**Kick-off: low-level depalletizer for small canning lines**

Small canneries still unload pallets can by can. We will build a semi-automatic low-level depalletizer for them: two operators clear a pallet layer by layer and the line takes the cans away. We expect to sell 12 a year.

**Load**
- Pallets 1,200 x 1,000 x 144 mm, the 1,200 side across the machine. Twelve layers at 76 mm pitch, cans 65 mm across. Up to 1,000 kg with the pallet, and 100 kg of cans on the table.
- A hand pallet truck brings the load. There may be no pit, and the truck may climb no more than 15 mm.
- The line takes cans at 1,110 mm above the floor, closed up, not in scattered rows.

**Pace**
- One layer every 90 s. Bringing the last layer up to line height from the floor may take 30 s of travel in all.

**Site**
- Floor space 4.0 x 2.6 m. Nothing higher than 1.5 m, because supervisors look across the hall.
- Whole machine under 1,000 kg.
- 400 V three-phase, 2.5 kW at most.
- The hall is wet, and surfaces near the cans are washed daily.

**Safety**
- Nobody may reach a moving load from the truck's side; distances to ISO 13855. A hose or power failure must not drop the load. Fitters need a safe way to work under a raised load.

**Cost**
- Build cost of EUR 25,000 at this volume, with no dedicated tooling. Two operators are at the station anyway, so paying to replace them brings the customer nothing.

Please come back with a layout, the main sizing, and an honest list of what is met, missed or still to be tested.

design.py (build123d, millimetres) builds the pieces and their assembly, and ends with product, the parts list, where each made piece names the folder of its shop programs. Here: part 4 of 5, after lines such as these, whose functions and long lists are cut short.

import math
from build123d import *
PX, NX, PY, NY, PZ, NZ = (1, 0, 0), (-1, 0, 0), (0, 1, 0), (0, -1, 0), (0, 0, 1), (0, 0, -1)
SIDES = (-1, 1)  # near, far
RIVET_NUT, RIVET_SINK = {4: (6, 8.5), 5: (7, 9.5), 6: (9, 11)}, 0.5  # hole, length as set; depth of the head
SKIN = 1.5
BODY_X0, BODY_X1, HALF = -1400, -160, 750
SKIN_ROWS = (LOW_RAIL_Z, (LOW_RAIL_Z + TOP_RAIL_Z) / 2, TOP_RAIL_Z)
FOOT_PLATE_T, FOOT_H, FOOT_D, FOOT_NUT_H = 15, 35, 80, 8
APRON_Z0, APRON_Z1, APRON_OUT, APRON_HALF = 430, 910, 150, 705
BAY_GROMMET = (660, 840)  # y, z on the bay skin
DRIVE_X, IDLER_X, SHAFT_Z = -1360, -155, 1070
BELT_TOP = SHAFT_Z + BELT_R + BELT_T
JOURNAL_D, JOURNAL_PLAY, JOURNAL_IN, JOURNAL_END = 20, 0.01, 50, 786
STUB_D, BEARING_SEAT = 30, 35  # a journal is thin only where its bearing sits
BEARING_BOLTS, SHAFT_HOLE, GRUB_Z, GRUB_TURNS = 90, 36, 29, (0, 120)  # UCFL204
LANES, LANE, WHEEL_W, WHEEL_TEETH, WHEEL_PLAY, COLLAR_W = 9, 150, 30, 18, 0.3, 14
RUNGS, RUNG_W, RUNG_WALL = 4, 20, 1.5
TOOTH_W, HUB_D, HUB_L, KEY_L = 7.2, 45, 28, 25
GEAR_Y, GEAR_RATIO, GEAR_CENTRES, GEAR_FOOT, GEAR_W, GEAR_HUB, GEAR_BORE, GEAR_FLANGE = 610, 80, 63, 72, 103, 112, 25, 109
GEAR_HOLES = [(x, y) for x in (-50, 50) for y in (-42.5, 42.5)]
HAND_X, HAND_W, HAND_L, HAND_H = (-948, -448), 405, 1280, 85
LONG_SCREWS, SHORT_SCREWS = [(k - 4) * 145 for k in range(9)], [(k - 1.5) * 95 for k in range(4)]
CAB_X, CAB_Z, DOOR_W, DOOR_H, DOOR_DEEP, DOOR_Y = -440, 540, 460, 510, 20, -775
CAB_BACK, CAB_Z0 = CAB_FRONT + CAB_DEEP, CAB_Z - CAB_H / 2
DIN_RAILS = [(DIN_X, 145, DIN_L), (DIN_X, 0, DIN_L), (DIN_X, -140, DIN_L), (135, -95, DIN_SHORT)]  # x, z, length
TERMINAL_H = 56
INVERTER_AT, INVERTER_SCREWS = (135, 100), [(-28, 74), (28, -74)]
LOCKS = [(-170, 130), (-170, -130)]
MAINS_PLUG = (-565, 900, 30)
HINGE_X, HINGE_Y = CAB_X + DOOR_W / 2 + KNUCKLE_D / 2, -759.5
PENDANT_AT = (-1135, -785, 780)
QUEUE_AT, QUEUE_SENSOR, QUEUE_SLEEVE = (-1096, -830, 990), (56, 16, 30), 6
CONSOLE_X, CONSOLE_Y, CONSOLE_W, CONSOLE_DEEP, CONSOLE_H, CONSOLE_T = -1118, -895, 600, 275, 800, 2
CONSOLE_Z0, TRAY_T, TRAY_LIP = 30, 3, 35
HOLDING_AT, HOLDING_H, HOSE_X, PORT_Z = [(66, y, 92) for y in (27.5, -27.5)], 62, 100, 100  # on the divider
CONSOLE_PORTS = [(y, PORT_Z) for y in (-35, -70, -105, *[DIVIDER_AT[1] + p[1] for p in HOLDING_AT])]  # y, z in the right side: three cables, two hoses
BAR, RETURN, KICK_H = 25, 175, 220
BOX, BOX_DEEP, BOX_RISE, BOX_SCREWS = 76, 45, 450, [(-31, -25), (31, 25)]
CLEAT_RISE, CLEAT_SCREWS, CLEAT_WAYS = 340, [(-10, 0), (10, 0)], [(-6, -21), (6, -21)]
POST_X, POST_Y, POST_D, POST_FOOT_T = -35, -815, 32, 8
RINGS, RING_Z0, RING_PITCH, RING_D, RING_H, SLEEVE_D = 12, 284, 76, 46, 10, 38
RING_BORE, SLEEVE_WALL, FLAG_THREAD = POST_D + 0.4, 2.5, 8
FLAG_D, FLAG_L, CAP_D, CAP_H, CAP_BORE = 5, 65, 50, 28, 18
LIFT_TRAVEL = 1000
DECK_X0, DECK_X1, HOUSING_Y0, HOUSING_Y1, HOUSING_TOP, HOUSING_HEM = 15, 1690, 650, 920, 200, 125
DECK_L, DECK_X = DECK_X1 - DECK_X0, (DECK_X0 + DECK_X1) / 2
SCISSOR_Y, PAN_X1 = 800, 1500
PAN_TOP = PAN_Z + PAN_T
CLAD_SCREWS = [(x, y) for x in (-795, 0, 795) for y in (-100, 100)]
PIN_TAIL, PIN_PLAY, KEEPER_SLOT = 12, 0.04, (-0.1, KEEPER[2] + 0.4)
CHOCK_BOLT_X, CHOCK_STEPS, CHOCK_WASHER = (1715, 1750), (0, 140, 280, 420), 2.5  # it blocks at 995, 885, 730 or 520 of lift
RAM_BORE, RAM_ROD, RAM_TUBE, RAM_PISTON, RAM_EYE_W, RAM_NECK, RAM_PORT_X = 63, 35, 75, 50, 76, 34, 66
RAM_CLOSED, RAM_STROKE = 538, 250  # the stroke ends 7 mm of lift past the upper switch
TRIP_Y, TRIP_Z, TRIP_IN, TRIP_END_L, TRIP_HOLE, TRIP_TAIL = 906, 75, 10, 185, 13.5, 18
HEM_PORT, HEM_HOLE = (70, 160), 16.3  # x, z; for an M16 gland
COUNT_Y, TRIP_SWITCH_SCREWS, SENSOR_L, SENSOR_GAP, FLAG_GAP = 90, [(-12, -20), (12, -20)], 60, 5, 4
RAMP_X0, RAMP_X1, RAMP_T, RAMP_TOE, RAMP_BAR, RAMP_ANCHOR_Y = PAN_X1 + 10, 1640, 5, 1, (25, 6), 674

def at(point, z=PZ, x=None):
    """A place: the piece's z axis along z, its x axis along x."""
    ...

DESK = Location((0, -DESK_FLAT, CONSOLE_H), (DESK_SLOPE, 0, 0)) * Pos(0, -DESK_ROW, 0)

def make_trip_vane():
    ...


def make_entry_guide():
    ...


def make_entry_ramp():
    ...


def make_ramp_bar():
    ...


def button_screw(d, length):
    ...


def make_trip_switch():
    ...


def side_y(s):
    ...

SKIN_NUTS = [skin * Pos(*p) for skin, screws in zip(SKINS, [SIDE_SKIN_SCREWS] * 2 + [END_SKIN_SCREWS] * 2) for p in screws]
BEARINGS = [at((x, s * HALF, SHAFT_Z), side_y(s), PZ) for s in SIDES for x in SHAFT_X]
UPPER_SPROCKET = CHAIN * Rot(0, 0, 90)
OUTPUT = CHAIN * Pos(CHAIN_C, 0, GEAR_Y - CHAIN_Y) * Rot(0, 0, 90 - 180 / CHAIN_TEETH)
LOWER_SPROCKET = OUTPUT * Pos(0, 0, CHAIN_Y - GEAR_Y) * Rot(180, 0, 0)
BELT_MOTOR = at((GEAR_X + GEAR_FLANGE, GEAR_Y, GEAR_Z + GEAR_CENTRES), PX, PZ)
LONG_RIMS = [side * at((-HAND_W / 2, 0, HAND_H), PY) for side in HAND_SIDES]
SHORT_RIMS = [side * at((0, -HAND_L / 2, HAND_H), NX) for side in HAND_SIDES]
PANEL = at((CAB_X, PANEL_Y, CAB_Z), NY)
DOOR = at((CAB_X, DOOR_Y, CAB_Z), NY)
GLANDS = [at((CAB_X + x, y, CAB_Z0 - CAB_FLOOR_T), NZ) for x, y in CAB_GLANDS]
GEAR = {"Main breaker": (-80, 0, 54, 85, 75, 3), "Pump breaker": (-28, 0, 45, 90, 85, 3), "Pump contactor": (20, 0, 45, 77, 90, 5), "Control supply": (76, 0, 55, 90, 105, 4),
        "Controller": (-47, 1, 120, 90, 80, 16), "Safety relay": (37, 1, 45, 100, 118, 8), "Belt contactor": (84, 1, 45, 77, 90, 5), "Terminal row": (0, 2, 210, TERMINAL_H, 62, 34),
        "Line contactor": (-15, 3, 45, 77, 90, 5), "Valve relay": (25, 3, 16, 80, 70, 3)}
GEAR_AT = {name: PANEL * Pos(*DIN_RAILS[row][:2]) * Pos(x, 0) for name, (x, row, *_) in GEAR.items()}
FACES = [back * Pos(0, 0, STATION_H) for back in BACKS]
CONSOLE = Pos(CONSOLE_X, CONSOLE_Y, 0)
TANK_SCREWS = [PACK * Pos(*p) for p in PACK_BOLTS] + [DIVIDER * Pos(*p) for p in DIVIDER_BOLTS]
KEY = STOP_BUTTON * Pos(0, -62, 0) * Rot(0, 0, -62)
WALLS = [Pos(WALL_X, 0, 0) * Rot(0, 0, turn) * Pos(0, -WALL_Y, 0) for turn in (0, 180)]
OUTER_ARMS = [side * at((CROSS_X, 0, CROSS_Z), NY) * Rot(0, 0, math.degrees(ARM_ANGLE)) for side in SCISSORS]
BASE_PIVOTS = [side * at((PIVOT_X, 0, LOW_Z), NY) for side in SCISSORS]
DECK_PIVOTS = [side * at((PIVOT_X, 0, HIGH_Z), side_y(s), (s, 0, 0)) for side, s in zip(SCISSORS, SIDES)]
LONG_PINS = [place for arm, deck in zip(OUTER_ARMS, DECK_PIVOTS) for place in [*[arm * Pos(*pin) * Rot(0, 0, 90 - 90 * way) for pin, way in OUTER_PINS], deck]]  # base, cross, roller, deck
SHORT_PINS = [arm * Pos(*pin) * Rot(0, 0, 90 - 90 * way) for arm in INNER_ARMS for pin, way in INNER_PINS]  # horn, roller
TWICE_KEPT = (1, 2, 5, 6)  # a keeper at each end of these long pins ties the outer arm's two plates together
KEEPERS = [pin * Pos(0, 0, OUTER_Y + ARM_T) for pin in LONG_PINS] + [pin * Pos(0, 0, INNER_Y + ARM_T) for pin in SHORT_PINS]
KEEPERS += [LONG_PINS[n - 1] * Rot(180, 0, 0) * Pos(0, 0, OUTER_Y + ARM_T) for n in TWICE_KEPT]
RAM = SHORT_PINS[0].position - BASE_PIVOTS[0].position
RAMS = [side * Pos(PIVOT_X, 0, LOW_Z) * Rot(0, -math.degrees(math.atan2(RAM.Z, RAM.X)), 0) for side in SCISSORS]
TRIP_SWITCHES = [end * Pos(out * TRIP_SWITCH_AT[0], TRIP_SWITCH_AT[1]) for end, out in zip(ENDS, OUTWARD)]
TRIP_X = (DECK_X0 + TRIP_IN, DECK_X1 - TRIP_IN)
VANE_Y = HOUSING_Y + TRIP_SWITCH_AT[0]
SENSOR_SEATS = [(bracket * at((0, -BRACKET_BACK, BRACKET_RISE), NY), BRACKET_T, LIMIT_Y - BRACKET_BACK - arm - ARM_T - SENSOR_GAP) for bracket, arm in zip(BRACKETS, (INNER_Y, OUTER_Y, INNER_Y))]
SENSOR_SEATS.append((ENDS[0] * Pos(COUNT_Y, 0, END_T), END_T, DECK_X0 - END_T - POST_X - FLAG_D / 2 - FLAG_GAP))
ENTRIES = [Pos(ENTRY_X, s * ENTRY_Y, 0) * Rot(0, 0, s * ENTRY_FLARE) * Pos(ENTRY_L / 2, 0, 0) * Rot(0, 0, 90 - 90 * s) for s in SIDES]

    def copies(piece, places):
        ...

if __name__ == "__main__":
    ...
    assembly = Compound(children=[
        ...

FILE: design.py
        *copies(make_trip_vane(), [Pos(x, s * VANE_Y, TRIP_Z) * Rot(0, 0, turn) for s in SIDES for x, turn in zip(TRIP_X, (0, 180))]),  # Trip vane
        *copies(make_trip_switch(), TRIP_SWITCHES),  # Trip switch
        *copies(button_screw(4, 16), [place * at((*p, -12), NZ) for place in TRIP_SWITCHES for p in TRIP_SWITCH_SCREWS]),  # Switch screw
        *copies(make_entry_guide(), ENTRIES),  # Entry guide
        Pos(RAMP_X1, 0, 0) * Rot(0, math.degrees(math.atan2(RAMP_BAR[1], RAMP_X1 - RAMP_X0 - RAMP_BAR[0])), 0) * make_entry_ramp(),  # Entry ramp-1
        at((RAMP_X0 + RAMP_BAR[0] / 2, 0, RAMP_BAR[1] / 2), PY) * make_ramp_bar(),  # Ramp bar-1
    ])

    def cp(name, *numbers):
        return [f"{name}-{k}" for k in numbers]

    def run(name, first, count):
        return cp(name, *range(first, first + count))

    def made(material, finish, *names):
        return {name: {"folder": name.lower().replace(" ", "_"), "material": material, "finish": finish} for name in names}

    def standard(kind, *names):
        return {name: {"bought": kind, "material": "stainless steel 304", "finish": "stainless steel"} for name in names}

    def unit(name, material, finish, grams, *threads, **more):
        return {"bought": name, "material": material, "finish": finish, "grams": grams, "threads": list(threads), **more}

    def thread(male, d, pitch, start, end):
        start, end = [p if isinstance(p, tuple) else (0, 0, p) for p in (start, end)]
        return {"male": male, "d": d, "pitch": pitch, "from": start, "to": end}

    STAINLESS, BRUSHED = "stainless steel 304", "stainless steel"
    BEARING = "oval flanged bearing unit UCFL204, stainless, shaft 20, bolts 90 apart, with grub screws"
    GEARMOTOR = "worm reducer size 63, 80 to 1, 122 N m, hollow shaft 25, with IEC 71 induction motor 0.37 kW, 1370 rpm, 400 V"
    CYLINDER = "hydraulic cylinder 63/35 x 250, cross-tube ends 76 wide, bored 34 H7, 538 between them, 210 bar"
    LOCK, MAIN_SWITCH = "cam lock 19 x 20, cam 45", "rotary isolator switch 400 V 32 A, 3-pole"
    M22 = thread(True, 22, 1.5, 0, -13)
    pieces = {
        **made(STAINLESS, BRUSHED, "Leg", "Foot plate", "Top rail", "Side rail", "End rail", "Cabinet bearer", "Motor shelf", "Near skin", "Far skin", "End skin", "Bay skin", "Apron", "Apron cheek", "Shear guard",
               "Near beam", "Far beam", "Side guide", "Beam cap", "Nose guard", "Bed end", "Bed head", "Bed side", "Bed rung", "Bed plate", "Square shaft", "Journal", "Drive journal", "Output shaft", "End disc",
               "Return lug", "Return bar", "Dead plate", "Transfer plate", "Transfer tube", "Plate shim", "Dead plate shim", "Long rim", "Short rim", "Handle foot", "Handle",
               "Cabinet shell", "Cabinet roof", "Gland plate", "Panel boss", "Lock keep", "Hinge lug", "Fixed knuckle", "Door knuckle", "Mounting plate", "Door",
               "Station box", "Station back", "Near station post", "Far station post", "Station arm", "Station flange",
               "Wall post", "Entry post", "Near wall rail", "Far wall rail", "Wall sill", "Mullion", "Return rail", "Wall foot", "Kick panel", "Box cover", "Return cover", "Corner tab", "Side tab", "Sensor bracket",
               "Flag post", "Post foot", "Flag ring", "Flag pin", "Ring sleeve", "Post cap", "Post stay", "Keeper", "Housing cladding", "Entry guide", "Entry ramp", "Ramp bar"),
        **made("aluminium 5052-H32", "aluminium", "Name plate"),
        **made("aluminium 6061-T6", "aluminium", "Service chock"),
        **made("structural steel S355", "#2c4a78 paint", "Lift base", "Base lug", "Rest post", "Outer arm plate", "Inner arm plate", "Outer tie", "Inner tie",
               "Pallet stop", "Scissor housing", "Torsion web", "Torsion rib", "Near sensor end", "Housing end", "Roller track", "Lug pad", "Deck lug", "Trip hanger"),
        **made("structural steel S355", "#c4beb2 paint", "Pan"),
        **made("mild steel S235", "#2c4a78 paint", "Lead tube"),
        **made("mild steel S235", "#d9831f paint", "Trip bar", "Trip end", "Trip vane"),
        **made("steel DC01", "#eaa413 paint", "Console shell", "Console desk", "Console hatch", "Console tray"),

        **made("alloy steel 42CrMo4", "blackened steel", "Long pin", "Short pin", "Base roller", "Deck roller"),
        **made("HDPE", "white plastic", "Wear strip", "Sprocket spacer"),
        **made("HDPE", "black plastic", "Long skirt", "Short skirt"),
        **made("PC", "#b4c6d6 plastic", "Pane"),
        **made("foam", "black rubber", "Door gasket"),
        **standard("ISO7380 M3x6", "Clip screw"),
        **standard("ISO7380 M4x6", "Station screw", "Cladding screw", "Handle screw"),
        **standard("ISO7380 M4x8", "Panel screw"),
        **standard("ISO7380 M4x16", "Switch screw"),
        **standard("ISO7380 M4x30", "Barrier screw"),
        **standard("ISO7380 M5x10", "Console screw", "Bracket screw"),
        **standard("ISO7380 M5x12", "Skin screw", "Cover screw", "Rail screw"),
        **standard("ISO7380 M5x16", "Curtain screw"),
        **standard("ISO7380 M6x8", "Port screw"),
        **standard("ISO7380 M6x12", "Dead plate screw", "Mounting screw"),
        **standard("ISO7380 M6x16", "Tank screw"),
        **standard("ISO7380 M6x20", "Flange screw"),
        **standard("ISO7380 M6x30", "Transfer screw"),
        **standard("ISO7380 M6x35", "Stay screw"),
        **standard("ISO10642 M5x20", "Strip screw"),
        **standard("ISO4017 M6x16", "Keeper bolt", "Beam bolt"),  # with thread lock
        **standard("ISO4017 M8x20", "Cabinet bolt"),
        **standard("ISO4017 M10x16", "Bed bolt"),  # with thread lock
        **standard("ISO4017 M10x30", "Bearing bolt"),
        **standard("ISO4026 M5x12", "Ring screw"),
        **standard("ISO4026 M6x5", "Grub screw"),  # with thread lock
        **standard("ISO4026 M6x8", "Sprocket screw"),  # with thread lock
        **standard("ISO7040 M6", "Transfer nut", "Flange nut", "Stay nut", "Tray nut"),
        **standard("ISO7040 M8", "Cabinet nut"),
        **standard("ISO7040 M10", "Bearing nut"),
        **standard("ISO4035 M16", "Foot nut"),
        "Welded nut": unit("hexagon weld nut M5, DIN 929", "mild steel S235", "steel", 2, thread(False, 5, 0.8, 0, 4)),
        **{name: unit(f"stainless rivet nut M{d} with a small countersunk head, for walls to 3 mm", STAINLESS, BRUSHED, grams, thread(False, d, pitch, d + 0.5 - RIVET_NUT[d][1], -RIVET_NUT[d][1]))
           for d, pitch, grams, names in ((4, 0.7, 1.1, ["Barrier nut"]), (5, 0.8, 1.6, ["Skin nut", "Strip nut", "Cover nut", "Rail nut"]), (6, 1, 3.3, ["Beam nut"])) for name in names},
        "Reducer bolt": unit("self-locking bolt M8 x 25 with a serrated flange", STAINLESS, BRUSHED, 19, thread(True, 8, 1.25, 0, -25)),
        "Disc bolt": unit("self-locking bolt M8 x 16 with a serrated flange", STAINLESS, BRUSHED, 16, thread(True, 8, 1.25, 0, -16)),
        "Hinge pin": unit("pin ISO 8745, 6 x 45, grooved over half its length", STAINLESS, BRUSHED, 10),
        "Skirt screw": unit("button head screw M4x14 with a captive 12 mm washer", STAINLESS, BRUSHED, 3, thread(True, 4, 0.7, 0, -14)),
        "Pane screw": unit("button head screw M5x10 with a captive 15 mm washer", STAINLESS, BRUSHED, 4, thread(True, 5, 0.8, 0, -10)),
        "Shoulder screw": unit("shoulder screw ISO 7379 10 x 50, M8", "steel", "blackened steel", 45, thread(True, 8, 1.25, -50, -63)),
        "Chock bolt": unit("hexagon bolt M10x60 with a captive 28 mm washer", STAINLESS, BRUSHED, 56, thread(True, 10, 1.5, 0, CHOCK_WASHER - 60)),
        "Levelling foot": unit("stainless machine foot with M16 x 80 spindle and 80 mm swivel base with a lug for an M12 floor anchor", STAINLESS, BRUSHED, 460, thread(True, 16, 2, FOOT_H, FOOT_H + 80)),
        "Console foot": unit("machine foot 40 x 30 with M6 stud and a lug for a floor anchor", "PA6", "black plastic", 52, thread(True, 6, 1, CONSOLE_Z0, CONSOLE_Z0 + 10)),
        "Bearing housing": unit(BEARING, STAINLESS, BRUSHED, 388),
        "Bearing inner ring": unit(BEARING, "stainless steel 420", "bright steel", 72, *[thread(False, 6, 1, *[tuple(Vector(r, 0, GRUB_Z).rotate(Axis.Z, angle)) for r in (14.1, JOURNAL_D / 2)]) for angle in GRUB_TURNS]),
        "Belt": unit("flat-top modular conveyor belt, 12.7 pitch, 1370 wide", "PP", "#2f5c9c plastic", 17000),
        "Belt sprocket": unit("modular belt sprocket, 18 teeth, 40 square bore", "acetal (POM)", "white plastic", 70),
        "Shaft collar": unit("retainer clip for a 40 square shaft", "acetal (POM)", "black plastic", 28),
        "Reducer case": unit(GEARMOTOR, "aluminium", "#4a6fa5 paint", 4700, *[thread(False, 8, 1.25, (x, y, -GEAR_FOOT), (x, y, 18 - GEAR_FOOT)) for x, y in GEAR_HOLES]),
        "Worm wheel": unit(GEARMOTOR, "bronze", "bronze", 1500),
        "Belt motor": unit(GEARMOTOR, "aluminium", "#4a6fa5 paint", 4200),
        "Belt motor rotor": unit(GEARMOTOR, "steel", "steel", 1900),
        **{name: unit("shaft key 8 x 7 x 25 to DIN 6885, round ends", "steel C45", "bright steel", 10) for name in ("Output key", "Journal key")},
        **{name: unit(f"sprocket 08B-1, 15 teeth, bore {bore}, keyway 8", "steel C45", "steel", grams, thread(False, 6, 1, (0, HUB_D / 2, HUB_L / 2 + 2), (0, bore / 2, HUB_L / 2 + 2)))
           for name, bore, grams in (("Motor sprocket", GEAR_BORE, 303), ("Shaft sprocket", STUB_D, 255))},
        "Chain": unit("08B-1 drive chain, 60 links with a joining link", "steel", "steel", 533),
        "Bush": unit("flanged composite bush 30 x 34 x 16, flange 42", "mild steel strip with sintered bronze and PTFE lining", "tin-plated steel", 31),
        "Eye bush": unit("flanged composite bush 30 x 34 x 26, flange 42", "mild steel strip with sintered bronze and PTFE lining", "tin-plated steel", 46),
        "Cylinder barrel": unit(CYLINDER, "steel", "black paint", 9000, thread(False, 16.7, 1.337, (RAM_PORT_X, 0, RAM_TUBE / 2 + 10), (RAM_PORT_X, 0, RAM_TUBE / 2 - 2))),
        "Cylinder rod": unit(CYLINDER, "steel, hard chromed", "chrome", 5540),
        "Burst valve": unit("swivel elbow G3/8 with hose-burst valve, 350 bar", "steel", "zinc steel", 130, thread(True, 16.7, 1.337, 0, -11)),
        "Power pack": unit("hydraulic power pack, motor 400 V 1.5 kW, gear pump 3 cm3, 190 bar, 8 l tank, relief, check and 24 V lowering valves, lowering flow 3 l/min", "steel", "dark grey paint", 24300),
        "Flow divider": unit("piston flow divider 80/20 x 170, two chambers of 0.8 l, 210 bar, with phasing valves and a manifold for two cartridges", "steel", "black paint", 11500, *[thread(False, 19, 1.588, p, (*p[:2], p[2] - 14)) for p in HOLDING_AT]),
        "Holding valve": unit("cartridge seat valve, normally closed, free flow to the cylinder, 250 bar, coil 24 V 19 W", "steel", "black paint", 300, thread(True, 19, 1.588, 0, -12)),
        "DIN rail": unit("DIN rail TS 35 x 7.5, 250 long", "steel", "zinc steel", 85),
        "Short DIN rail": unit("DIN rail TS 35 x 7.5, 110 long", "steel", "zinc steel", 37),
        "Main breaker": unit("circuit breaker 400 V, 3-pole, C10, rail clip", "PA6", "light grey plastic", 330),
        "Pump breaker": unit("motor protection breaker 400 V, 2.5 to 4 A, rail clip", "PA6", "dark grey plastic", 290),
        **{name: unit("contactor 400 V 9 A with a mirror contact, coil 24 V DC, rail clip", "PA6", "light grey plastic", 360) for name in ("Line contactor", "Pump contactor", "Belt contactor")},
        "Valve relay": unit("interface relay, two contacts 8 A, coil 24 V DC, rail clip", "PA6", "grey plastic", 70),
        "Control supply": unit("power supply 230 V to 24 V 120 W, rail clip", "PC", "grey plastic", 480),
        "Controller": unit("programmable controller 24 V, 20 inputs, 12 outputs, rail clip", "PC", "dark grey plastic", 450),
        "Safety relay": unit("configurable safety relay 24 V, 20 inputs, four safe outputs of 2 A, monitored reset and contactor feedback, rail clip", "PA6", "yellow plastic", 240),
        "Terminal row": unit("row of 34 double-level terminal blocks 4 mm2, 32 A, with earth terminals, rail clip", "PA6", "grey plastic", 550),
        "Inverter": unit("frequency inverter 400 V 0.37 kW, 1.5 A", "PC", "dark grey plastic", 900),
        "Cable gland": unit("cable gland M20 x 1.5, nylon, IP68, with a single or multiple seal to suit its cables", "PA6", "black plastic", 13, thread(True, 20, 1.5, 0, -9)),
        "Gland nut": unit("locknut M20 x 1.5, nylon", "PA6", "black plastic", 2, thread(False, 20, 1.5, 0, 6)),
        "Deck gland": unit("cable gland M16 x 1.5 with a seal for one or two 4 mm cables", "PA6", "black plastic", 8, thread(True, 16, 1.5, 0, -9)),
        "Deck gland nut": unit("locknut M16 x 1.5, nylon", "PA6", "black plastic", 1.3, thread(False, 16, 1.5, 0, 5)),
        "Line plug": unit("angled signal connector with M20 panel socket, 24 V", "PA6", "black plastic", 80, thread(True, 20, 1.5, 0, -10)),
        "Skin grommet": unit("rubber grommet for a 20 mm hole, 20 x 15, 1.5 mm panel", "rubber", "black rubber", 2, flexible=True),
        "Bay grommet": unit("rubber grommet for a 40 mm hole, 40 x 32, 1.5 mm panel", "rubber", "black rubber", 6, flexible=True),
        "Console grommet": unit("rubber grommet for a 40 mm hole, 40 x 32, 2 mm panel", "rubber", "black rubber", 6, flexible=True),
        "Lead grommet": unit("rubber grommet for a 12 mm hole, 12 x 7, 1.5 mm panel", "rubber", "black rubber", 1, flexible=True),
        "Conduit clip": unit("nylon conduit clip 10 mm, M3", "PA6", "black plastic", 2),
        "Lock barrel": unit(LOCK, "zinc", "chrome", 30, thread(True, 19, 1, 0, -20)),
        "Lock seal": unit("EPDM sealing washer 19 x 27 x 1", "rubber", "black rubber", 0.3),
        "Lock plug": unit(LOCK, "zinc", "chrome", 18),
        "Lock nut": unit(LOCK, "steel", "zinc steel", 4, thread(False, 19, 1, 0, 4)),
        "Lock cam": unit(LOCK, "steel", "zinc steel", 15),
        "Isolator plate": unit(MAIN_SWITCH, "PA6", "yellow plastic", 50, M22),
        "Isolator knob": unit(MAIN_SWITCH, "PA6", "red plastic", 30),
        "Isolator switch": unit(MAIN_SWITCH, "PA6", "black plastic", 170, thread(False, 22, 1.5, 0, -12)),
        "Power lamp": unit("signal lamp head 22 mm, LED, 24 V, red", "PC", "red plastic", 14, M22),
        "Black button": unit("push button head 22 mm, momentary, black", "PA6", "black plastic", 15, M22),
        "Green button": unit("push button head 22 mm, momentary, green", "PA6", "green plastic", 15, M22),
        "Selector": unit("selector head 22 mm, 2 positions", "PA6", "black plastic", 17, M22),
        "Legend plate": unit("self-adhesive legend plate 36 x 12", "aluminium", "black paint", 1.2),
        "Console key": unit("key for the console's selectors", "brass", "nickel", 22),
        "Cable cleat": unit("cable cleat for two 4 mm cables", "PA6", "black plastic", 16, *[thread(False, 5, 0.8, (*p, 0), (*p, -12)) for p in CLEAT_SCREWS]),
        "Mains plug": unit("mains plug IEC 60309, 400 V 16 A, 5 pins", "PA6", "red plastic", 200),
        "Earth stud": unit("weld-on earth stud 6 x 16 with ring terminal, toothed washer and nut", STAINLESS, BRUSHED, 11),
        "Emergency stop": unit("emergency stop button 22 mm, 40 mm head, twist release", "PA6", "red plastic", 28, M22),
        "Key switch": unit("key selector head 22 mm, 2 positions", "zinc", "chrome", 50, M22),
        "Contact block": unit("contact block with fixing ring for 22 mm controls, two contacts, 24 V 10 A", "PA6", "grey plastic", 32, thread(False, 22, 1.5, 0, -12)),
        "Pendant switch": unit("pendant switch, up and down, 24 V, on its cable", "ABS", "white plastic", 350),
        "Junction box": unit("sensor junction box 24 V, 76 x 76 x 45", "PC", "white plastic", 160, *[thread(False, 5, 0.8, (*p, 0), (*p, -12)) for p in BOX_SCREWS]),
        "Light barrier": unit("safety light barrier 24 V, sender or receiver", "aluminium", "white paint", 120),
        "Light curtain": unit("safety light curtain 24 V, type 4, 14 mm resolution, field 1080, sender or receiver, with three brackets", "aluminium", "aluminium", 800),
        "Queue sensor": unit("photoelectric sensor 24 V, 56 x 30 x 16, on its lead", "ABS", "black plastic", 40),
        "Proximity switch": unit("inductive proximity switch M18 x 1, 12 mm on all metals, 24 V", "brass", "nickel", 60, thread(True, 18, 1, 0, -SENSOR_L)),
        "Layer eye": unit("photoelectric sensor M18 x 1, 24 V", "brass", "nickel", 60, thread(True, 18, 1, 0, -SENSOR_L)),
        "Sensor nut": unit("sensor nut M18 x 1", "brass", "nickel", 8, thread(False, 18, 1, 0, 4)),
        "Trip switch": unit("inductive safety switch 24 V, 36 x 28 x 12, on with steel within 3 mm, off beyond 6", "PBT-GF30", "yellow plastic", 30),
    }
    pieces["Flag ring"]["threads"] = [thread(False, FLAG_D, 0.8, (0, s * RING_D / 2, 0), (0, s * POST_D / 2, 0)) for s in SIDES]
    pieces["Flag pin"]["threads"] = [thread(True, FLAG_D, 0.8, 0, FLAG_THREAD)]

    joins = []

    def join(kind, one, *others):
        joins.extend([one, other, kind] for other in others)

    def put(names, way=None, travel=120):
        return {"put": [names] if isinstance(names, str) else names, **({"from": tuple(way), "travel": travel} if way else {})}

    def fix(kind, name, way, *others, travel=120):
        """Puts a copy in place and joins it to those that are there."""
        join(kind, name, *others)
        return put(name, way, travel)

    def weld(name, way, *others, travel=120):
        """TIG on stainless, MIG on the lift; long seams are stitched."""
        return fix("weld", name, way, *others, travel=travel)

    def set_in(holder, way, *nuts):
        for nut in nuts:
            join("crimp", nut, holder)  # a rivet nut swells in its hole and folds behind the wall
        return put(list(nuts), way, 20)

    def group(name, *steps):
        return {"group": name, "steps": list(steps)}

    def turn(place, way):
        return tuple((place * Pos(*way)).position - place.position)

    NAMES = ("Near", "Far")

    def frame_steps():
        yield put("Leg-1")
        yield from (weld(rail, PZ, "Leg-1") for rail in ("End rail-1", "End rail-2", "Side rail-1", "Top rail-1"))
        yield weld("Leg-2", PY, "End rail-1", "End rail-2")
        yield weld("Leg-3", PX, "Side rail-1", "Top rail-1")
        yield from (weld(rail, PY, "Leg-2") for rail in ("Side rail-2", "Side rail-3", "Top rail-2"))
        yield from (weld(rail, PX, "Leg-3") for rail in cp("End rail", 3, 4))
        yield weld("Leg-4", PX, "Side rail-2", "Side rail-3", "Top rail-2", "End rail-3", "End rail-4")
        yield from (weld(f"Foot plate-{k}", NZ, f"Leg-{k}") for k in range(1, 5))
        yield from (weld(bearer, PZ, "Side rail-1", "Side rail-2") for bearer in cp("Cabinet bearer", 1, 2))
        yield weld("Earth stud-5", PZ, "Cabinet bearer-1")
        yield weld("Motor shelf-1", NY, "Side rail-3")
        for k in (0, 1):
            lugs = run("Return lug", 2 * k + 1, 2)
            yield from (weld(lugs[0], PY, "Top rail-1"), weld(lugs[1], NY, "Top rail-2"), weld(f"Return bar-{k + 1}", PZ, *lugs))
        nuts = iter(run("Skin nut", 1, len(SKIN_NUTS)))
        for way, legs, rails in ((NY, (1, 3), ["Side rail-1", "Top rail-1"] * 2), (PY, (4, 2), ["Side rail-2", "Top rail-2"] * 2), (NX, (2, 1), cp("End rail", 1, 2)), (PX, (3, 4), cp("End rail", 3, 4))):
            yield from (set_in(leg, way, *[next(nuts) for _ in SKIN_ROWS]) for leg in cp("Leg", *legs))
            yield from (set_in(rail, way, next(nuts)) for rail in rails)
        yield from (set_in(f"Top rail-{k + 1}", PZ, *run("Beam nut", 4 * k + 1, 4)) for k in (0, 1))
        for k in range(1, 5):
            yield group(f"foot {k}", put(f"Levelling foot-{k}"), put(f"Foot nut-{k}", PZ))
            yield put(f"@foot {k}", NZ)

    def shaft_steps(k, journals):
        shaft = f"Square shaft-{k + 1}"
        yield put(shaft)
        yield from (weld(name, side_y(s), shaft) for name, s in zip(journals, SIDES))
        yield fix("clamp", f"Shaft collar-{2 * k + 1}", NY, shaft, travel=200)
        for lane in range(LANES):
            yield put(f"Belt sprocket-{LANES * k + lane + 1}", PY, 1500)
            if lane < LANES - 1:
                yield put(f"Sprocket spacer-{(LANES - 1) * k + lane + 1}", PY, 1500)
        yield fix("clamp", f"Shaft collar-{2 * k + 2}", PY, shaft, travel=200)

    def beam_steps(k):
        beam, out = f"{NAMES[k]} beam-1", side_y(SIDES[k])
        yield from (put(beam), weld(f"Side guide-{k + 1}", side_y(-SIDES[k]), beam), weld(f"Beam cap-{k + 1}", PX, beam))
        yield weld(f"Nose guard-{k + 1}", side_y(-SIDES[k]), f"Side guide-{k + 1}")
        for n in (2 * k + 1, 2 * k + 2):
            yield put([f"Bearing housing-{n}", f"Bearing inner ring-{n}"], out)
        yield put(run("Bearing bolt", 4 * k + 1, 4), out)
        yield put(run("Bearing nut", 4 * k + 1, 4), side_y(-SIDES[k]), 20)
        yield put(f"Port screw-{k + 1}", out)
        n, post = k + 1, f"{NAMES[k]} station post-1"
        yield group(f"station stand {n}", put(f"Station flange-{n}"), weld(f"Station arm-{n}", out, f"Station flange-{n}"), weld(post, PZ, f"Station arm-{n}"), weld(f"Station back-{n}", PZ, post))
        yield from (put(f"@station stand {n}", out), put(run("Flange screw", 2 * k + 1, 2), out), put(run("Flange nut", 2 * k + 1, 2), side_y(-SIDES[k])))

    def beam_bolts(k):
        return {"put": run("Beam bolt", 4 * k + 1, 4), "path": [(0, 0, 20), (0, -250 * SIDES[k], 0), (0, 0, -400)]}

    def conveyor_steps():
        yield group("gearmotor", put(["Reducer case-1", "Worm wheel-1", "Belt motor-1", "Belt motor rotor-1"]),
                    group("output", put("Output shaft-1"), put(cp("Output key", 1, 2), turn(OUTPUT, PX))), put("@output", PY), put("End disc-1", NY), put("Disc bolt-1", NY),
                    put("Motor sprocket-1", PY), put("Sprocket screw-1", turn(LOWER_SPROCKET, PY)))
        yield from (group("near beam", *beam_steps(0), fix("glue", "Name plate-1", NY, "Near beam-1")), put("@near beam", PZ), beam_bolts(0))
        yield group("bed", put("Bed side-1"), *[weld(rung, PY, "Bed side-1") for rung in run("Bed rung", 1, RUNGS)], weld("Bed side-2", PY, *run("Bed rung", 1, RUNGS)),
                    weld("Bed end-1", NX, *cp("Bed side", 1, 2)), weld("Bed head-1", PX, *cp("Bed side", 1, 2)),
                    *[weld(f"Bed plate-{k + 1}", side_y(SIDES[k // 2]), ("Bed end-1", "Bed head-1")[k % 2]) for k in range(4)],
                    set_in("Bed head-1", PZ, *run("Strip nut", 1, 2 * LANES)), put(run("Wear strip", 1, LANES), PZ), put(run("Strip screw", 1, 2 * LANES), PZ))
        yield from (put("@bed", PY), put(cp("Bed bolt", 1, 2), NY))
        yield group("drive shaft", *shaft_steps(0, ("Journal-1", "Drive journal-1")), put("Journal key-1", turn(UPPER_SPROCKET, PX)), put("Shaft sprocket-1", PY), put("Sprocket screw-2", turn(UPPER_SPROCKET, PY)))
        yield group("idler shaft", *shaft_steps(1, cp("Journal", 2, 3)))
        yield from (put("@drive shaft", PY), put("@idler shaft", PY))
        yield from (put("Dead plate shim-1", PY), put("Dead plate-1", PY), put(cp("Dead plate screw", 1, 2), NZ, 14), put("Dead plate shim-2", PZ))
        yield group("transfer plate", put("Transfer plate-1"), weld("Transfer tube-1", NZ, "Transfer plate-1"))
        yield from (put("Plate shim-1", PY), put("@transfer plate", PY), put(cp("Transfer screw", 1, 2), PZ), put(cp("Transfer nut", 1, 2), NZ, 20), put("Plate shim-2", PZ))
        yield from (group("far beam", *beam_steps(1)), put("@far beam", PY), beam_bolts(1), put(cp("Bed bolt", 3, 4), PY))
        yield from (put(cp("Dead plate screw", 3, 4), NZ, 250), put(cp("Transfer screw", 3, 4), PZ), put(cp("Transfer nut", 3, 4), NZ, 20))
        yield from (put(f"Grub screw-{2 * k + m + 1}", turn(place * Rot(0, 0, angle), PX), 12) for k, place in enumerate(BEARINGS) for m, angle in enumerate(GRUB_TURNS))
        yield from (put("@gearmotor", NY, 300), put(run("Reducer bolt", 1, 4), NZ, 40))
        yield from ({"put": [name], "in_place": "wound"} for name in ("Chain-1", "Belt-1"))  # each is laid open round its wheels and closed by a pin

    def cabinet_steps():
        shell = "Cabinet shell-1"
        yield from (put("Near skin-1", NY), put(run("Skin screw", 1, 10), NY), fix("snap", "Lead grommet-1", NY, "Near skin-1"))
        yield group("cabinet", put(shell), *[weld(name, NY, shell) for name in run("Panel boss", 1, 4) + cp("Lock keep", 1, 2)], weld("Cabinet roof-1", PZ, shell), weld("Gland plate-1", NZ, shell), weld("Earth stud-1", PZ, "Gland plate-1"),
                    *[step for k in (1, 2) for step in (weld(f"Hinge lug-{k}", PX, shell), weld(f"Fixed knuckle-{k}", NY, f"Hinge lug-{k}"))])
        yield from (put("@cabinet", NY, 260), put(run("Cabinet bolt", 1, 4), PZ, 60), put(run("Cabinet nut", 1, 4), NZ, 30))
        yield from (put(run("Cable gland", 1, len(GLANDS)), NZ, 30), put(run("Gland nut", 1, len(GLANDS)), PZ, 30))
        yield group("panel", put("Mounting plate-1"), put([*run("DIN rail", 1, 3), "Short DIN rail-1", "Inverter-1"], NY), put(run("Panel screw", 1, 10), NY, 150),
                    *[fix("clamp", f"{name}-1", NY, [*run("DIN rail", 1, 3), "Short DIN rail-1"][row]) for name, (_, row, *_) in GEAR.items()])
        yield from (put("@panel", NY, 260), put(run("Mounting screw", 1, 4), NY, 30))
        yield group("door", put("Door-1"), *[weld(name, PX, "Door-1") for name in cp("Door knuckle", 1, 2)], weld("Earth stud-2", PY, "Door-1"), fix("glue", "Door gasket-1", PY, "Door-1"),
                    *[step for k in (1, 2) for step in (put(f"Lock seal-{k}", NY), put([f"Lock barrel-{k}", f"Lock plug-{k}"], NY), put(f"Lock nut-{k}", PY), put(f"Lock cam-{k}", PY))],
                    *[fix("glue", name, NY, "Door-1") for name in cp("Legend plate", 11, 12)],
                    put(["Isolator plate-1", "Isolator knob-1"], NY), put(["Power lamp-1", *cp("Black button", 3, 4)], NY), put(["Isolator switch-1", *run("Contact block", 11, 3)], PY))
        yield from (put("@door", NY), fix("press", "Hinge pin-1", NZ, "Fixed knuckle-1", travel=50), fix("press", "Hinge pin-2", PZ, "Fixed knuckle-2", travel=50))

    def skin_steps():
        yield from (group("end skin", put("End skin-1"), put("Line plug-1", NX), fix("snap", "Skin grommet-3", NX, "End skin-1"), put(f"Gland nut-{len(GLANDS) + 3}", PX)), put("@end skin", NX), put(run("Skin screw", 21, 8), NX))
        yield group("bay skin", put("Bay skin-1"), weld("Apron-1", PX, "Bay skin-1"), *[weld(f"Apron cheek-{k + 1}", side_y(s), "Apron-1") for k, s in enumerate(SIDES)], weld("Shear guard-1", PZ, "Apron-1"),
                    *[fix("snap", name, PZ, "Apron-1") for name in cp("Skin grommet", 1, 2)], *[fix("snap", name, NX, "Bay skin-1") for name in cp("Bay grommet", 1, 2)])
        yield from (put("@bay skin", PX, 200), put(run("Skin screw", 29, 8), PX, 200), put("Far skin-1", PY), put(run("Skin screw", 11, 10), PY))

    def station_steps(k):
        n, out, face = k + 1, side_y(SIDES[k]), FACES[k]
        yield group(f"station {n}", put(f"Station box-{n}"), put(f"Cable gland-{len(GLANDS) + n}", turn(face, PX)), put(f"Gland nut-{len(GLANDS) + n}", turn(face, NX), 20),
                    *[fix("glue", name, turn(face, PZ), f"Station box-{n}") for name in run("Legend plate", 5 * k + 1, 5)],
                    put([*run("Selector", 2 * k + 1, 2), f"Green button-{n}", f"Black button-{n}", f"Emergency stop-{n}"], turn(face, PZ)), put(run("Contact block", 5 * k + 1, 5), turn(face, NZ)))
        yield from (put(f"@station {n}", turn(face, PZ)), put(run("Station screw", 4 * k + 1, 2), turn(face, NY), 20), put(run("Station screw", 4 * k + 3, 2), turn(face, PY), 20))
        yield from (put(run("Conduit clip", 2 * k + 1, 2), out), put(run("Clip screw", 2 * k + 1, 2), out))

    def keepers(name, n):
        if name == "Short pin":
            return [len(LONG_PINS) + n]
        return [n, len(LONG_PINS + SHORT_PINS) + TWICE_KEPT.index(n) + 1] if n in TWICE_KEPT else [n]

    def pinned(name, n):
        """A pin with its keepers and their bolts."""
        return [f"{name}-{n}", *[copy for k in keepers(name, n) for copy in (f"Keeper-{k}", *run("Keeper bolt", 2 * k - 1, 2))]]

    def pin_steps(name, n, keeper_way=((0, 0, 150),), room=150):
        yield put(f"{name}-{n}", turn((LONG_PINS if name == "Long pin" else SHORT_PINS)[n - 1], PZ), 250)
        for k in keepers(name, n):
            yield {"put": [f"Keeper-{k}"], "path": [turn(KEEPERS[k - 1], move) for move in ((6, 0, 0), *keeper_way)]}
            yield put(run("Keeper bolt", 2 * k - 1, 2), turn(KEEPERS[k - 1], PZ), room)

    def bush_steps(first, *holders, name="Bush"):  # a bush is drawn at the size of its seat; as sold it is 0.05 to 0.09 larger
        return [fix("press", f"{name}-{first + k}", side_y(s), holder, travel=30) for k, (s, holder) in enumerate(zip(SIDES, holders))]

    # Each weldment's pivot bores are reamed in line after welding, before its bushes go in. The bases are anchored last, squared by the pinned deck.
    def scissor_steps(k):
        n, base, inner, outer = k + 1, f"Lift base-{k + 1}", run("Inner arm plate", 2 * k + 1, 2), run("Outer arm plate", 2 * k + 1, 2)
        lugs, ties = run("Base lug", 2 * k + 1, 2), run("Inner tie", 2 * k + 1, 2)
        yield from (put(base), *[weld(name, PZ, base) for name in lugs + run("Rest post", 2 * k + 1, 2)], *bush_steps(10 * k + 1, *lugs))
        yield from (put(f"Service chock-{n}", PZ), put(run("Chock bolt", 2 * k + 1, 2), PZ))
        if k == 1:
            yield from (*bracket_steps(0, "Proximity switch-1"), *bracket_steps(1, "Proximity switch-2"))
        yield group(f"inner arm {n}", put(inner[0]), *[weld(tie, PY, inner[0]) for tie in ties], weld(inner[1], PY, *ties), *bush_steps(10 * k + 3, *inner), *bush_steps(10 * k + 5, *inner),
                    group(f"base roller {n}", put(f"Base roller-{n}"), *bush_steps(10 * k + 7, *cp("Base roller", n, n))), put(f"@base roller {n}", PX), *pin_steps("Short pin", 2 * k + 2))
        yield group(f"outer arm {n}", put(outer[0]), weld(f"Outer tie-{n}", PY, outer[0]), weld(outer[1], PY, f"Outer tie-{n}"),
                    group(f"deck roller {n}", put(f"Deck roller-{n}"), *bush_steps(10 * k + 9, *cp("Deck roller", n, n))), put(f"@deck roller {n}", PX), *pin_steps("Long pin", 4 * k + 3))
        yield from (put(f"@inner arm {n}", PZ, 250), put(f"@outer arm {n}", PZ, 250), *pin_steps("Long pin", 4 * k + 2))
        barrel, rod = f"Cylinder barrel-{n}", f"Cylinder rod-{n}"
        yield group(f"cylinder {n}", put([barrel, rod]), *bush_steps(4 * k + 1, barrel, barrel, name="Eye bush"), *bush_steps(4 * k + 3, rod, rod, name="Eye bush"), put(f"Burst valve-{n}", turn(RAMS[k], PZ)))
        yield from (put(f"@cylinder {n}", PZ, 250), *pin_steps("Long pin", 4 * k + 1), *pin_steps("Short pin", 2 * k + 1))

    def sensor_steps(k, name):
        seat, _, out = SENSOR_SEATS[k]
        return put(name, turn(seat, NZ), 70), {"put": [f"Sensor nut-{2 * k + 1}"], "path": [turn(seat, (0, 0, out + 0.5)), (0, 0, 150)]}, put(f"Sensor nut-{2 * k + 2}", turn(seat, NZ), 45)

    def bracket_steps(k, name, screws=None):
        return put(f"Sensor bracket-{k + 1}", PZ), put(screws or run("Bracket screw", 2 * k + 1, 2), PZ), *sensor_steps(k, name)

    def deck_steps():
        yield from (put("Pan-1"), weld("Pallet stop-1", NX, "Pan-1"))
        for k, table_end in enumerate(("Near sensor end-1", "Housing end-3")):
            n, housing, ends = k + 1, f"Scissor housing-{k + 1}", (table_end, f"Housing end-{k + 1}")
            web, ribs = f"Torsion web-{n}", run("Torsion rib", 2 * k + 1, 2)
            yield group(f"housing {n}", put(housing), weld(f"Roller track-{n}", NZ, housing, travel=200), weld(f"Lug pad-{n}", NZ, housing, travel=200),
                        *[weld(rib, NZ, housing, travel=200) for rib in ribs], weld(web, NZ, housing, f"Roller track-{n}", f"Lug pad-{n}", *ribs, travel=200), weld(f"Lead tube-{n}", NZ, housing, travel=200),
                        *[weld(lug, NZ, f"Lug pad-{n}", travel=200) for lug in run("Deck lug", 2 * k + 1, 2)], weld(ends[0], NX, housing, web), weld(ends[1], PX, housing, web),
                        *[weld(f"Trip hanger-{4 * k + m + 1}", NZ, ends[m // 2]) for m in range(4)])
            join("weld", "Pan-1", housing, web)
            join("weld", "Pallet stop-1", housing, web)
            yield put(f"@housing {n}", PZ, 250)
        for k in (0, 1):
            n, bar = k + 1, f"Trip bar-{k + 1}"
            yield from (put(f"Deck gland-{n}", side_y(SIDES[k])), put(f"Deck gland nut-{n}", side_y(-SIDES[k]), 30))
            yield from (put(cp("Trip switch", n, n + 2), NZ), put(run("Switch screw", 2 * k + 1, 2), PX, 20), put(run("Switch screw", 2 * k + 5, 2), NX, 20))
            yield group(f"trip bar {n}", put(bar), *[step for m in (2 * k + 1, 2 * k + 2) for step in (weld(f"Trip end-{m}", PZ, bar), weld(f"Trip vane-{m}", PZ, f"Trip end-{m}"))])
            yield from ({"put": [f"@trip bar {n}"], "path": [(0, 30 * SIDES[k], 0), (0, 0, -200)]}, put(run("Shoulder screw", 4 * k + 1, 4), NZ))
        yield from sensor_steps(3, "Proximity switch-3")

    def lift_steps():
        for k in (0, 1):
            yield from (group(f"scissor {k + 1}", *scissor_steps(k)), put(f"@scissor {k + 1}", PZ, 300))
        yield from (group("ramp", put("Entry ramp-1"), weld("Ramp bar-1", NZ, "Entry ramp-1")), put("@ramp", PZ, 250))  # stitch welds
        under_hem = ((0, 0, PIN_TAIL + 0.7), (0, 105, 0), (0, 0, 130))
        yield from (group("deck", *deck_steps()), put("@deck", PZ, 300), *pin_steps("Long pin", 4, under_hem, 25), *pin_steps("Long pin", 8, under_hem, 25))
        yield from (put(cp("Housing cladding", 1, 2), PZ, 250), put(run("Cladding screw", 1, 2 * len(CLAD_SCREWS)), PZ))
        yield put(cp("Entry guide", 1, 2), PZ, 250)

    def post_steps():
        yield from (put("Post foot-1"), weld("Flag post-1", PZ, "Post foot-1"))
        for n in range(1, RINGS + 1):
            yield from (put(f"Flag ring-{n}", PZ, 900), put(f"Ring screw-{n}", PY, 20))
            if n < RINGS:
                yield put(f"Ring sleeve-{n}", PZ, 900)
        yield put(run("Flag pin", 1, RINGS), NY, 20)

    def wall_steps(k):
        n, wall, rail, sill = k + 1, WALLS[k], f"{NAMES[k]} wall rail-1", f"Wall sill-{k + 1}"
        inward = turn(wall, PY)
        corners, mullions = run("Wall post", 3 * k + 1, 2), run("Mullion", 2 * k + 1, 2)
        returns, uprights = [f"Wall post-{3 * k + 3}", f"Entry post-{n}"][:: -SIDES[k]], [corners[0], *mullions, corners[1]]
        yield from (put(sill), *[weld(name, inward, sill) for name in uprights], weld(rail, PZ, *uprights))
        for e in (0, 1):
            yield from (weld(f"Wall foot-{2 * k + e + 1}", NZ, corners[e]), weld(returns[e], PZ, f"Wall foot-{2 * k + e + 1}"), weld(f"Return rail-{2 * k + e + 1}", PZ, rail, returns[e]))
        for m in range(3):
            pane = 3 * k + m
            yield from (weld(f"Corner tab-{4 * pane + c + 1}", inward, uprights[m + e]) for c, e in enumerate((0, 1, 1, 0)))
            yield from (weld(f"Side tab-{2 * pane + e + 1}", inward, uprights[m + e]) for e in (0, 1))
        yield weld(f"Kick panel-{n}", turn(wall, NY), sill, *corners)
        for e, (way, posts) in enumerate(((NX, (returns[k], corners[k])), (PX, (corners[1 - k], returns[1 - k])))):
            yield from (set_in(post, way, *run("Cover nut", 12 * e + 6 * k + 3 * m + 1, 3)) for m, post in enumerate(posts[:: -SIDES[k]]))
        yield set_in(f"Entry post-{n}", inward, *run("Barrier nut", 2 * k + 1, 2))
        yield from (put(run("Pane", 3 * k + 1, 3), inward, 200), put(run("Pane screw", 18 * k + 1, 18), inward, 20))
        yield from (put(f"Box cover-{n}", NX), put(run("Cover screw", 6 * k + 1, 6), NX), put([f"Junction box-{n}", f"Cable cleat-{n}"], PX), put(run("Cover screw", 4 * k + 19, 4), NX))
        yield from (put(f"Return cover-{n}", PX), put(run("Cover screw", 3 * k + 13, 3), PX), put(f"Junction box-{n + 2}", NX), put(run("Cover screw", 2 * k + 27, 2), PX))
        yield from (fix("snap", f"Skin grommet-{n + 3}", PX, f"Return cover-{n}"), put(f"Light curtain-{n}", PX), put(run("Curtain screw", 3 * k + 1, 3), PX))
        yield from (put(f"Light barrier-{n}", inward), put(run("Barrier screw", 2 * k + 1, 2), inward))

    def console_steps():
        shell, normal = "Console shell-1", turn(DESK, PZ)
        yield from (put("Console tray-1"), *[weld(name, PZ, "Console tray-1") for name in ("Earth stud-3", *run("Welded nut", 1, 4))], put(run("Console foot", 1, 4), NZ), put(run("Tray nut", 1, 4), PZ))
        yield from (put(["Power pack-1", "Flow divider-1"], PZ), put(cp("Holding valve", 1, 2), PZ), put(run("Tank screw", 1, len(TANK_SCREWS)), PZ, 20), put(run("Tray nut", 5, len(TANK_SCREWS)), NZ))
        yield group("hood", put(shell), weld("Earth stud-4", NY, shell), weld("Console desk-1", normal, shell), *[weld(name, PY, "Console desk-1", travel=20) for name in run("Welded nut", 5, 4)],
                    *[fix("snap", name, PX, shell) for name in cp("Console grommet", 1, 2)], put(run("Cable gland", len(GLANDS) + 3, 3), PX), put(run("Gland nut", len(GLANDS) + 4, 3), NX),
                    put(f"Cable gland-{len(GLANDS) + 6}", PY), put(f"Gland nut-{len(GLANDS) + 7}", NY), put([*run("Key switch", 1, 3), "Emergency stop-3"], normal), put(run("Contact block", 14, 4), turn(DESK, NZ), 30))
        yield from (put("@hood", PZ, 700), put(cp("Console screw", 1, 2), NX), put(cp("Console screw", 3, 4), PX), put("Console hatch-1", NY), put(run("Console screw", 5, 4), NY))

    SKIRT_SCREWS = len(LONG_SCREWS) + len(SHORT_SCREWS)

    def hand_frame_steps(k):
        longs, shorts = run("Long rim", 2 * k + 1, 2), run("Short rim", 2 * k + 1, 2)
        yield from (put(longs[0]), weld(shorts[0], NY, longs[0]), weld(shorts[1], PY, longs[0]), weld(longs[1], PX, *shorts))
        for m, out in ((2 * k, PY), (2 * k + 1, NY)):
            feet = run("Handle foot", 2 * m + 1, 2)
            yield group(f"handle {m + 1}", put(f"Handle-{m + 1}"), *[weld(foot, -Vector(out), f"Handle-{m + 1}") for foot in feet])
            yield from (put(f"@handle {m + 1}", out), put(run("Handle screw", 4 * m + 1, 4), out))
        for m in (2 * k, 2 * k + 1):
            yield from (put(f"Long skirt-{m + 1}", NZ), put(run("Skirt screw", SKIRT_SCREWS * m + 1, len(LONG_SCREWS)), turn(LONG_RIMS[m], PX), 20))
            yield from (put(f"Short skirt-{m + 1}", NZ), put(run("Skirt screw", SKIRT_SCREWS * m + len(LONG_SCREWS) + 1, len(SHORT_SCREWS)), turn(SHORT_RIMS[m], PX), 20))

    order = [
        *frame_steps(), *conveyor_steps(), *cabinet_steps(), *skin_steps(), *station_steps(0), *station_steps(1), *lift_steps(),
        group("flag post", *post_steps()), put("@flag post", NX, 60),
        group("post head", put("Post cap-1"), weld("Post stay-1", PY, "Post cap-1")), put("@post head", PZ), put(cp("Stay screw", 1, 2), PZ), put(cp("Stay nut", 1, 2), NZ, 20),
        group("near wall", *wall_steps(0)), put("@near wall", NY, 300),
        group("far wall", *wall_steps(1), set_in("Far wall rail-1", PZ, *cp("Rail nut", 1, 2)), *bracket_steps(2, "Layer eye-1", cp("Rail screw", 1, 2))), put("@far wall", PY, 300),
        put(["Pendant switch-1", "Queue sensor-1"], NY), put("Mains plug-1", PZ), group("console", *console_steps()), put("@console", NY, 300), put("Console key-1", PZ),
        *[step for k in (0, 1) for step in (group(f"hand frame {k + 1}", *hand_frame_steps(k)), put(f"@hand frame {k + 1}", PZ, 250))],
    ]

    def shaft_body(k):
        return [f"Square shaft-{k + 1}", *run("Belt sprocket", LANES * k + 1, LANES), *run("Sprocket spacer", (LANES - 1) * k + 1, LANES - 1), *run("Shaft collar", 2 * k + 1, 2), *cp("Bearing inner ring", k + 1, k + 3),
                *run("Grub screw", 2 * k + 1, 2), *run("Grub screw", 2 * k + 5, 2)]

    def hinge(name, on, place, axis=PY, **more):
        return {"name": name, "type": "hinge", "on": on, "moves": name, "at": tuple(place.position), "axis": axis, **more}

    bodies = {
        "frame": ["Leg-1"],
        "deck": ["Pan-1", "Pallet stop-1", "Near sensor end-1", "Proximity switch-3", *cp("Sensor nut", 7, 8), *pinned("Long pin", 4), *pinned("Long pin", 8),
                 *[copy for name in ("Scissor housing", "Torsion web", "Lead tube", "Housing cladding", "Roller track", "Lug pad", "Deck gland", "Deck gland nut") for copy in cp(name, 1, 2)],
                 *run("Housing end", 1, 3), *run("Torsion rib", 1, 4), *run("Deck lug", 1, 4), *run("Trip switch", 1, 4), *run("Switch screw", 1, 8), *run("Trip hanger", 1, 8), *run("Shoulder screw", 1, 8), *run("Cladding screw", 1, 2 * len(CLAD_SCREWS))],
        "belt drive": [*shaft_body(0), "Journal-1", "Drive journal-1", "Journal key-1", "Shaft sprocket-1", "Sprocket screw-2"],
        "belt idler": [*shaft_body(1), *cp("Journal", 2, 3)],
        "reducer output": ["Worm wheel-1", "Output shaft-1", *cp("Output key", 1, 2), "End disc-1", "Disc bolt-1", "Motor sprocket-1", "Sprocket screw-1"],
        "belt rotor": ["Belt motor rotor-1"],
        "pendant": ["Pendant switch-1"],
        "queue sensor": ["Queue sensor-1"],
        "key": ["Console key-1"],
        "door": ["Door-1", "Door gasket-1", "Earth stud-2", "Isolator plate-1", "Isolator knob-1", "Isolator switch-1", "Power lamp-1", *cp("Black button", 3, 4), *cp("Legend plate", 11, 12), *run("Contact block", 11, 3),
                 *[copy for name in ("Door knuckle", "Lock seal", "Lock barrel", "Lock nut") for copy in cp(name, 1, 2)]],
    }
    joints = [
        {"name": "lift", "type": "slide", "on": "frame", "moves": "deck", "at": (DECK_X, 0, PAN_TOP), "axis": PZ, "range": [0, LIFT_TRAVEL]},  # there is no slideway: the scissors guide the deck
        hinge("belt drive", "frame", Pos(DRIVE_X, 0, SHAFT_Z), NY),
        hinge("belt idler", "frame", Pos(IDLER_X, 0, SHAFT_Z), NY),
        hinge("reducer output", "frame", OUTPUT, NY),
        hinge("belt rotor", "frame", BELT_MOTOR, PX),
        hinge("door", "frame", Pos(HINGE_X, HINGE_Y, CAB_Z), PZ, range=[0, 100], after={"lock 1": 90, "lock 2": 90}),
        hinge("pendant", "frame", Pos(*PENDANT_AT) * Pos(0, 0, 22), PZ, type="ball", slack=True),
        hinge("queue sensor", "frame", Pos(*QUEUE_AT), PZ, type="ball", slack=True),
        hinge("key", "frame", KEY * Pos(0, 0, 4), turn(KEY, PZ), type="ball", slack=True),
    ]
    loops = []
    for k, name in enumerate(("near", "far")):
        n, outer, inner, barrel, rod = k + 1, f"{name} outer arm", f"{name} inner arm", f"{name} cylinder", f"{name} rod"
        bodies |= {
            outer: [*run("Outer arm plate", 2 * k + 1, 2), f"Outer tie-{n}", *[copy for m in (1, 2, 3) for copy in pinned("Long pin", 4 * k + m)]],
            inner: [*run("Inner arm plate", 2 * k + 1, 2), *run("Inner tie", 2 * k + 1, 2), *run("Bush", 10 * k + 3, 4), *pinned("Short pin", 2 * k + 1), *pinned("Short pin", 2 * k + 2)],
            barrel: [f"Cylinder barrel-{n}", f"Burst valve-{n}", *run("Eye bush", 4 * k + 1, 2)],
            rod: [f"Cylinder rod-{n}", *run("Eye bush", 4 * k + 3, 2)],
            f"{name} base roller": [f"Base roller-{n}", *run("Bush", 10 * k + 7, 2)],
            f"{name} deck roller": [f"Deck roller-{n}", *run("Bush", 10 * k + 9, 2)],
            f"{name} trip bar": [f"Trip bar-{n}", *run("Trip end", 2 * k + 1, 2), *run("Trip vane", 2 * k + 1, 2)],
            f"lock {n}": [f"Lock plug-{n}", f"Lock cam-{n}"],
            f"hand frame {n}": [*[copy for piece in ("Long rim", "Short rim", "Long skirt", "Short skirt", "Handle") for copy in run(piece, 2 * k + 1, 2)], *run("Handle foot", 4 * k + 1, 4), *run("Handle screw", 8 * k + 1, 8), *run("Skirt screw", 2 * SKIRT_SCREWS * k + 1, 2 * SKIRT_SCREWS)],
        }
        joints += [
            hinge(outer, "frame", BASE_PIVOTS[k]),
            hinge(inner, "deck", DECK_PIVOTS[k]),
            hinge(barrel, outer, BASE_PIVOTS[k]),
            {"name": rod, "type": "slide", "on": barrel, "moves": rod, "at": tuple(SHORT_PINS[2 * k].position), "axis": tuple(RAM.normalized()), "range": [round(RAM_CLOSED - RAM.length + end, 1) for end in (0.1, RAM_STROKE - 0.1)]},
            hinge(f"{name} base roller", inner, SHORT_PINS[2 * k + 1]),
            hinge(f"{name} deck roller", outer, LONG_PINS[4 * k + 2]),
            {"name": f"{name} trip bar", "type": "slide", "on": "deck", "moves": f"{name} trip bar", "at": (DECK_X, SIDES[k] * SCISSOR_Y, TRIP_Z), "axis": PZ, "range": [0, HOUSING_HEM - TRIP_Z - BAR], "holds_by": "load"},  # one end may also rise alone
            hinge(f"lock {n}", "door", DOOR * Pos(*LOCKS[k]), range=[0, 90]),
            # Two people lift a frame over the containers and pull it back; with the lowest layer it passes between the housings. It has no guide
            {"name": f"sweep {n}", "type": "slide", "on": "frame", "moves": f"hand frame {n}", "at": (HAND_X[k], 0, BELT_TOP), "axis": PX, "range": [0, 1500], "loose": True, **({} if k else {"after": {"sweep 2": 1500}})},
        ]
        loops += [{"between": [outer, inner], "at": tuple(OUTER_ARMS[k].position), "axis": PY}, {"between": [rod, inner], "at": tuple(SHORT_PINS[2 * k].position), "axis": PY}]

    def spot(place, x=0, y=0, z=0):
        return (place * Pos(x, y, z)).position

    def mark(body, point, way):
        return [body, [round(v, 2) for v in Vector(point)], [round(v, 4) for v in Vector(way).normalized()]]

    def laid(radius, *corners, body="frame"):
        """Straight runs from corner to corner, each corner bent round."""
        points = [Vector(p) for p in corners]
        legs = [b - a for a, b in zip(points, points[1:])]
        wants = [0, *[radius * math.tan(math.radians(a.get_angle(b)) / 2) for a, b in zip(legs, legs[1:])], 0]
        room = [min(1, (leg.length - 1) / (a + b + 1e-9)) for leg, a, b in zip(legs, wants, wants[1:])]
        marks = [mark(body, points[0], legs[0])]
        for k in range(1, len(legs)):
            if (cut := wants[k] * min(room[k - 1 : k + 1])) > 0.3:
                marks += [mark(body, points[k] + leg.normalized() * s * cut, leg) for s, leg in zip(SIDES, legs[k - 1 : k + 1])]
        return [*marks, mark(body, points[-1], legs[-1])]

    cables = []

    def cable(d, colour, *through):
        cables.append({"d": d, "finish": colour if " " in colour else f"{colour} plastic", "through": [m for part in through for m in part]})

    def lead(d, colour, *corners, radius=0):
        cable(d, colour, laid(radius or 5 * d, *corners))

    def from_gland(k, z, off=0):
        """From the terminal row out through gland k, and down to z."""
        x, y, _ = spot(GLANDS[k], off)
        pole = spot(GEAR_AT["Terminal row"], 34 * (k % 6) + 15 * (k // 6) + 1.2 * off - 92, -TERMINAL_H / 2, 25)
        return pole, pole - Vector(0, 0, 26), (x, y, CAB_Z0 + 30), (x, y, z)

    def console_port(k, x=0, z=0):
        return spot(CONSOLE, CONSOLE_W / 2 + x, CONSOLE_PORTS[k][0], CONSOLE_PORTS[k][1] + z)

    def to_console(k, d):
        x, y = GLANDS[k].position.X, console_port(k).Y
        return *from_gland(k, d / 2), (x, y, d / 2), (console_port(k, 150).X, y, d / 2), console_port(k, 60), console_port(k, -50)

    def to_apron(k, s, z, off, gland_off=0):
        """From gland k under the cabinet, up inside the bay skin and out through the apron's grommet."""
        y, x = s * BAY_GROMMET[0] + off[1], BODY_X1 + SKIN + APRON_OUT / 2 + off[0]
        rise, high = BODY_X1 - 35 - 2 * off[0], BAY_GROMMET[1] - 2 - 3 * off[0]
        return *from_gland(k, z, gland_off), (-300 + 4 * off[0], s * 480 + 2 * off[1], z), (-300 + 4 * off[0], s * 480 + 2 * off[1], 400), (rise, s * 540 + 2 * off[1], 520), (rise, y, 680), (rise, y, high), (x, y, high), (x, y, APRON_Z1 + 45 + 3 * off[0])

    def pole(name, k, s):
        """A terminal on the panel as x, z, depth, and whether its wire leaves upward."""
        if name == "Inverter":
            return INVERTER_AT[0] + 18 * (k - 1), INVERTER_AT[1] + s * 66, 90, s
        x, row, w, h, deep, poles = GEAR[name]
        return DIN_RAILS[row][0] + x + (k + 0.5) * w / poles - w / 2, DIN_RAILS[row][1] + s * h / 2, deep - 28, s

    def wire(colour, start, end, *duct, d=3):
        """A wire on the panel; duct is the height that it runs along, or that, the x of its upright run and a second height."""
        (x0, z0, d0, _), (x1, z1, d1, _) = pole(*start), pole(*end)
        middle = [(duct[1], duct[0], d0), (duct[1], duct[2], d1)] if len(duct) > 1 else []
        lead(d, colour, *[spot(PANEL, *p) for p in ((x0, z0, d0), (x0, duct[0], d0), *middle, (x1, duct[-1], d1), (x1, z1, d1))], radius=3.5 * d)

    def to_door(d, colour, start, duct, x, *on_door):
        """From the panel to the door, with a hanging loop at the hinge."""
        x0, z0, deep, _ = pole(*start)
        cable(d, colour, laid(4 * d, *[spot(PANEL, *p) for p in ((x0, z0, deep), (x0, duct, deep), (x0, duct, 145), (x, duct, 145), (x, duct - 40, 145))]),
              laid(4 * d, *[spot(DOOR, *p) for p in on_door], body="door"))

    def links(place, points, t, body="frame"):
        for a, b in zip(points, points[1:]):
            step = (Vector(b) - Vector(a)).normalized() * 8
            cable(2.5, "blue", laid(9, *[spot(place, p.X, p.Y, -t - deep) for p, deep in ((Vector(a) + step, 45), (Vector(a) + step, 57), (Vector(b) - step, 57), (Vector(b) - step, 45))], body=body))

    def trailing(start, s, off, *inside):
        """A spiral cord from a wall's cleat to the deck: 300 long at rest and 800 with the deck down, so that no loop hangs under it."""
        x, z = HEM_PORT
        return [mark("frame", start, NZ)], laid(14, (x, s * (HOUSING_Y1 + 50 + 2 * off), z - 25), (x, s * (HOUSING_Y1 + 50 + 2 * off), z + off), *inside, body="deck")

    # Rails
    #   400 V, 3 phases and neutral, 10 A: mains plug, gland 7, terminal row, isolator, main breaker.
    #   Earth: terminal row to studs on cabinet, door and frame; with the pump's cable to studs on the console's tray and hood.
    #   24 V, 5 A: control supply, to the controller, the safety relay, the sensors and the buttons. Its 0 V is earthed; every coil is switched in its live side.
    #   24 V safe, 4 x 2 A, from the safety relay: 1 belt contactor; 2 line contactor and the controller's UP contact; 3 lowering valve; 4 holding valves.
    # Drivers
    #   Pump motor, 3.4 A: pump breaker, then line contactor and pump contactor in series, gland 1, 4 x 1.5 mm2. Both open when a green button is let go.
    #   Lowering valve, 0.8 A, and in series with it a holding valve for each cylinder, 1.6 A together: the valve relay's two contacts, gland 3. Either holds the deck alone.
    #   The controller works the valve relay only while DOWN is held.
    #   Belt motor, 1.1 A: belt contactor and inverter, gland 4, 4 x 1.5 mm2 screened.
    # Inputs of the safety relay, which reports its state to the controller; the controller drops its commands at every stop
    #   Three stop buttons (glands 2, 9, 10) cut all outputs.
    #   Light curtain and light barrier (glands 6, 12) cut 2, 3 and 4. The curtain's field runs from 30 to 1110 above the floor, 278 before the trip bars' ends (ISO 13855: 260 at 0.13 s).
    #   The green buttons of both stations (glands 9, 10) must be held, or 2, 3 and 4 are off; letting go asks for no reset.
    #   Trip switches (gland 11) cut only 3 and 4, so the deck can be raised off what it has met; a console key (gland 2) lets it rise with the curtain broken while UP is held.
    #   The door's left button resets, after power-up and after every stop, if the mirror contacts of all three contactors have closed.
    # Inputs of the controller
    #   Stations (glands 9, 10), the door's right button, console keys and pendant (gland 2), flag counter (gland 5), limits (gland 12), layer eye (gland 11), line link and queue sensor (gland 8).
    lead(11, "black rubber", *from_gland(6, 6), (MAINS_PLUG[0], MAINS_PLUG[1] - 160, 6), (MAINS_PLUG[0], MAINS_PLUG[1] - 50, MAINS_PLUG[2]), MAINS_PLUG)
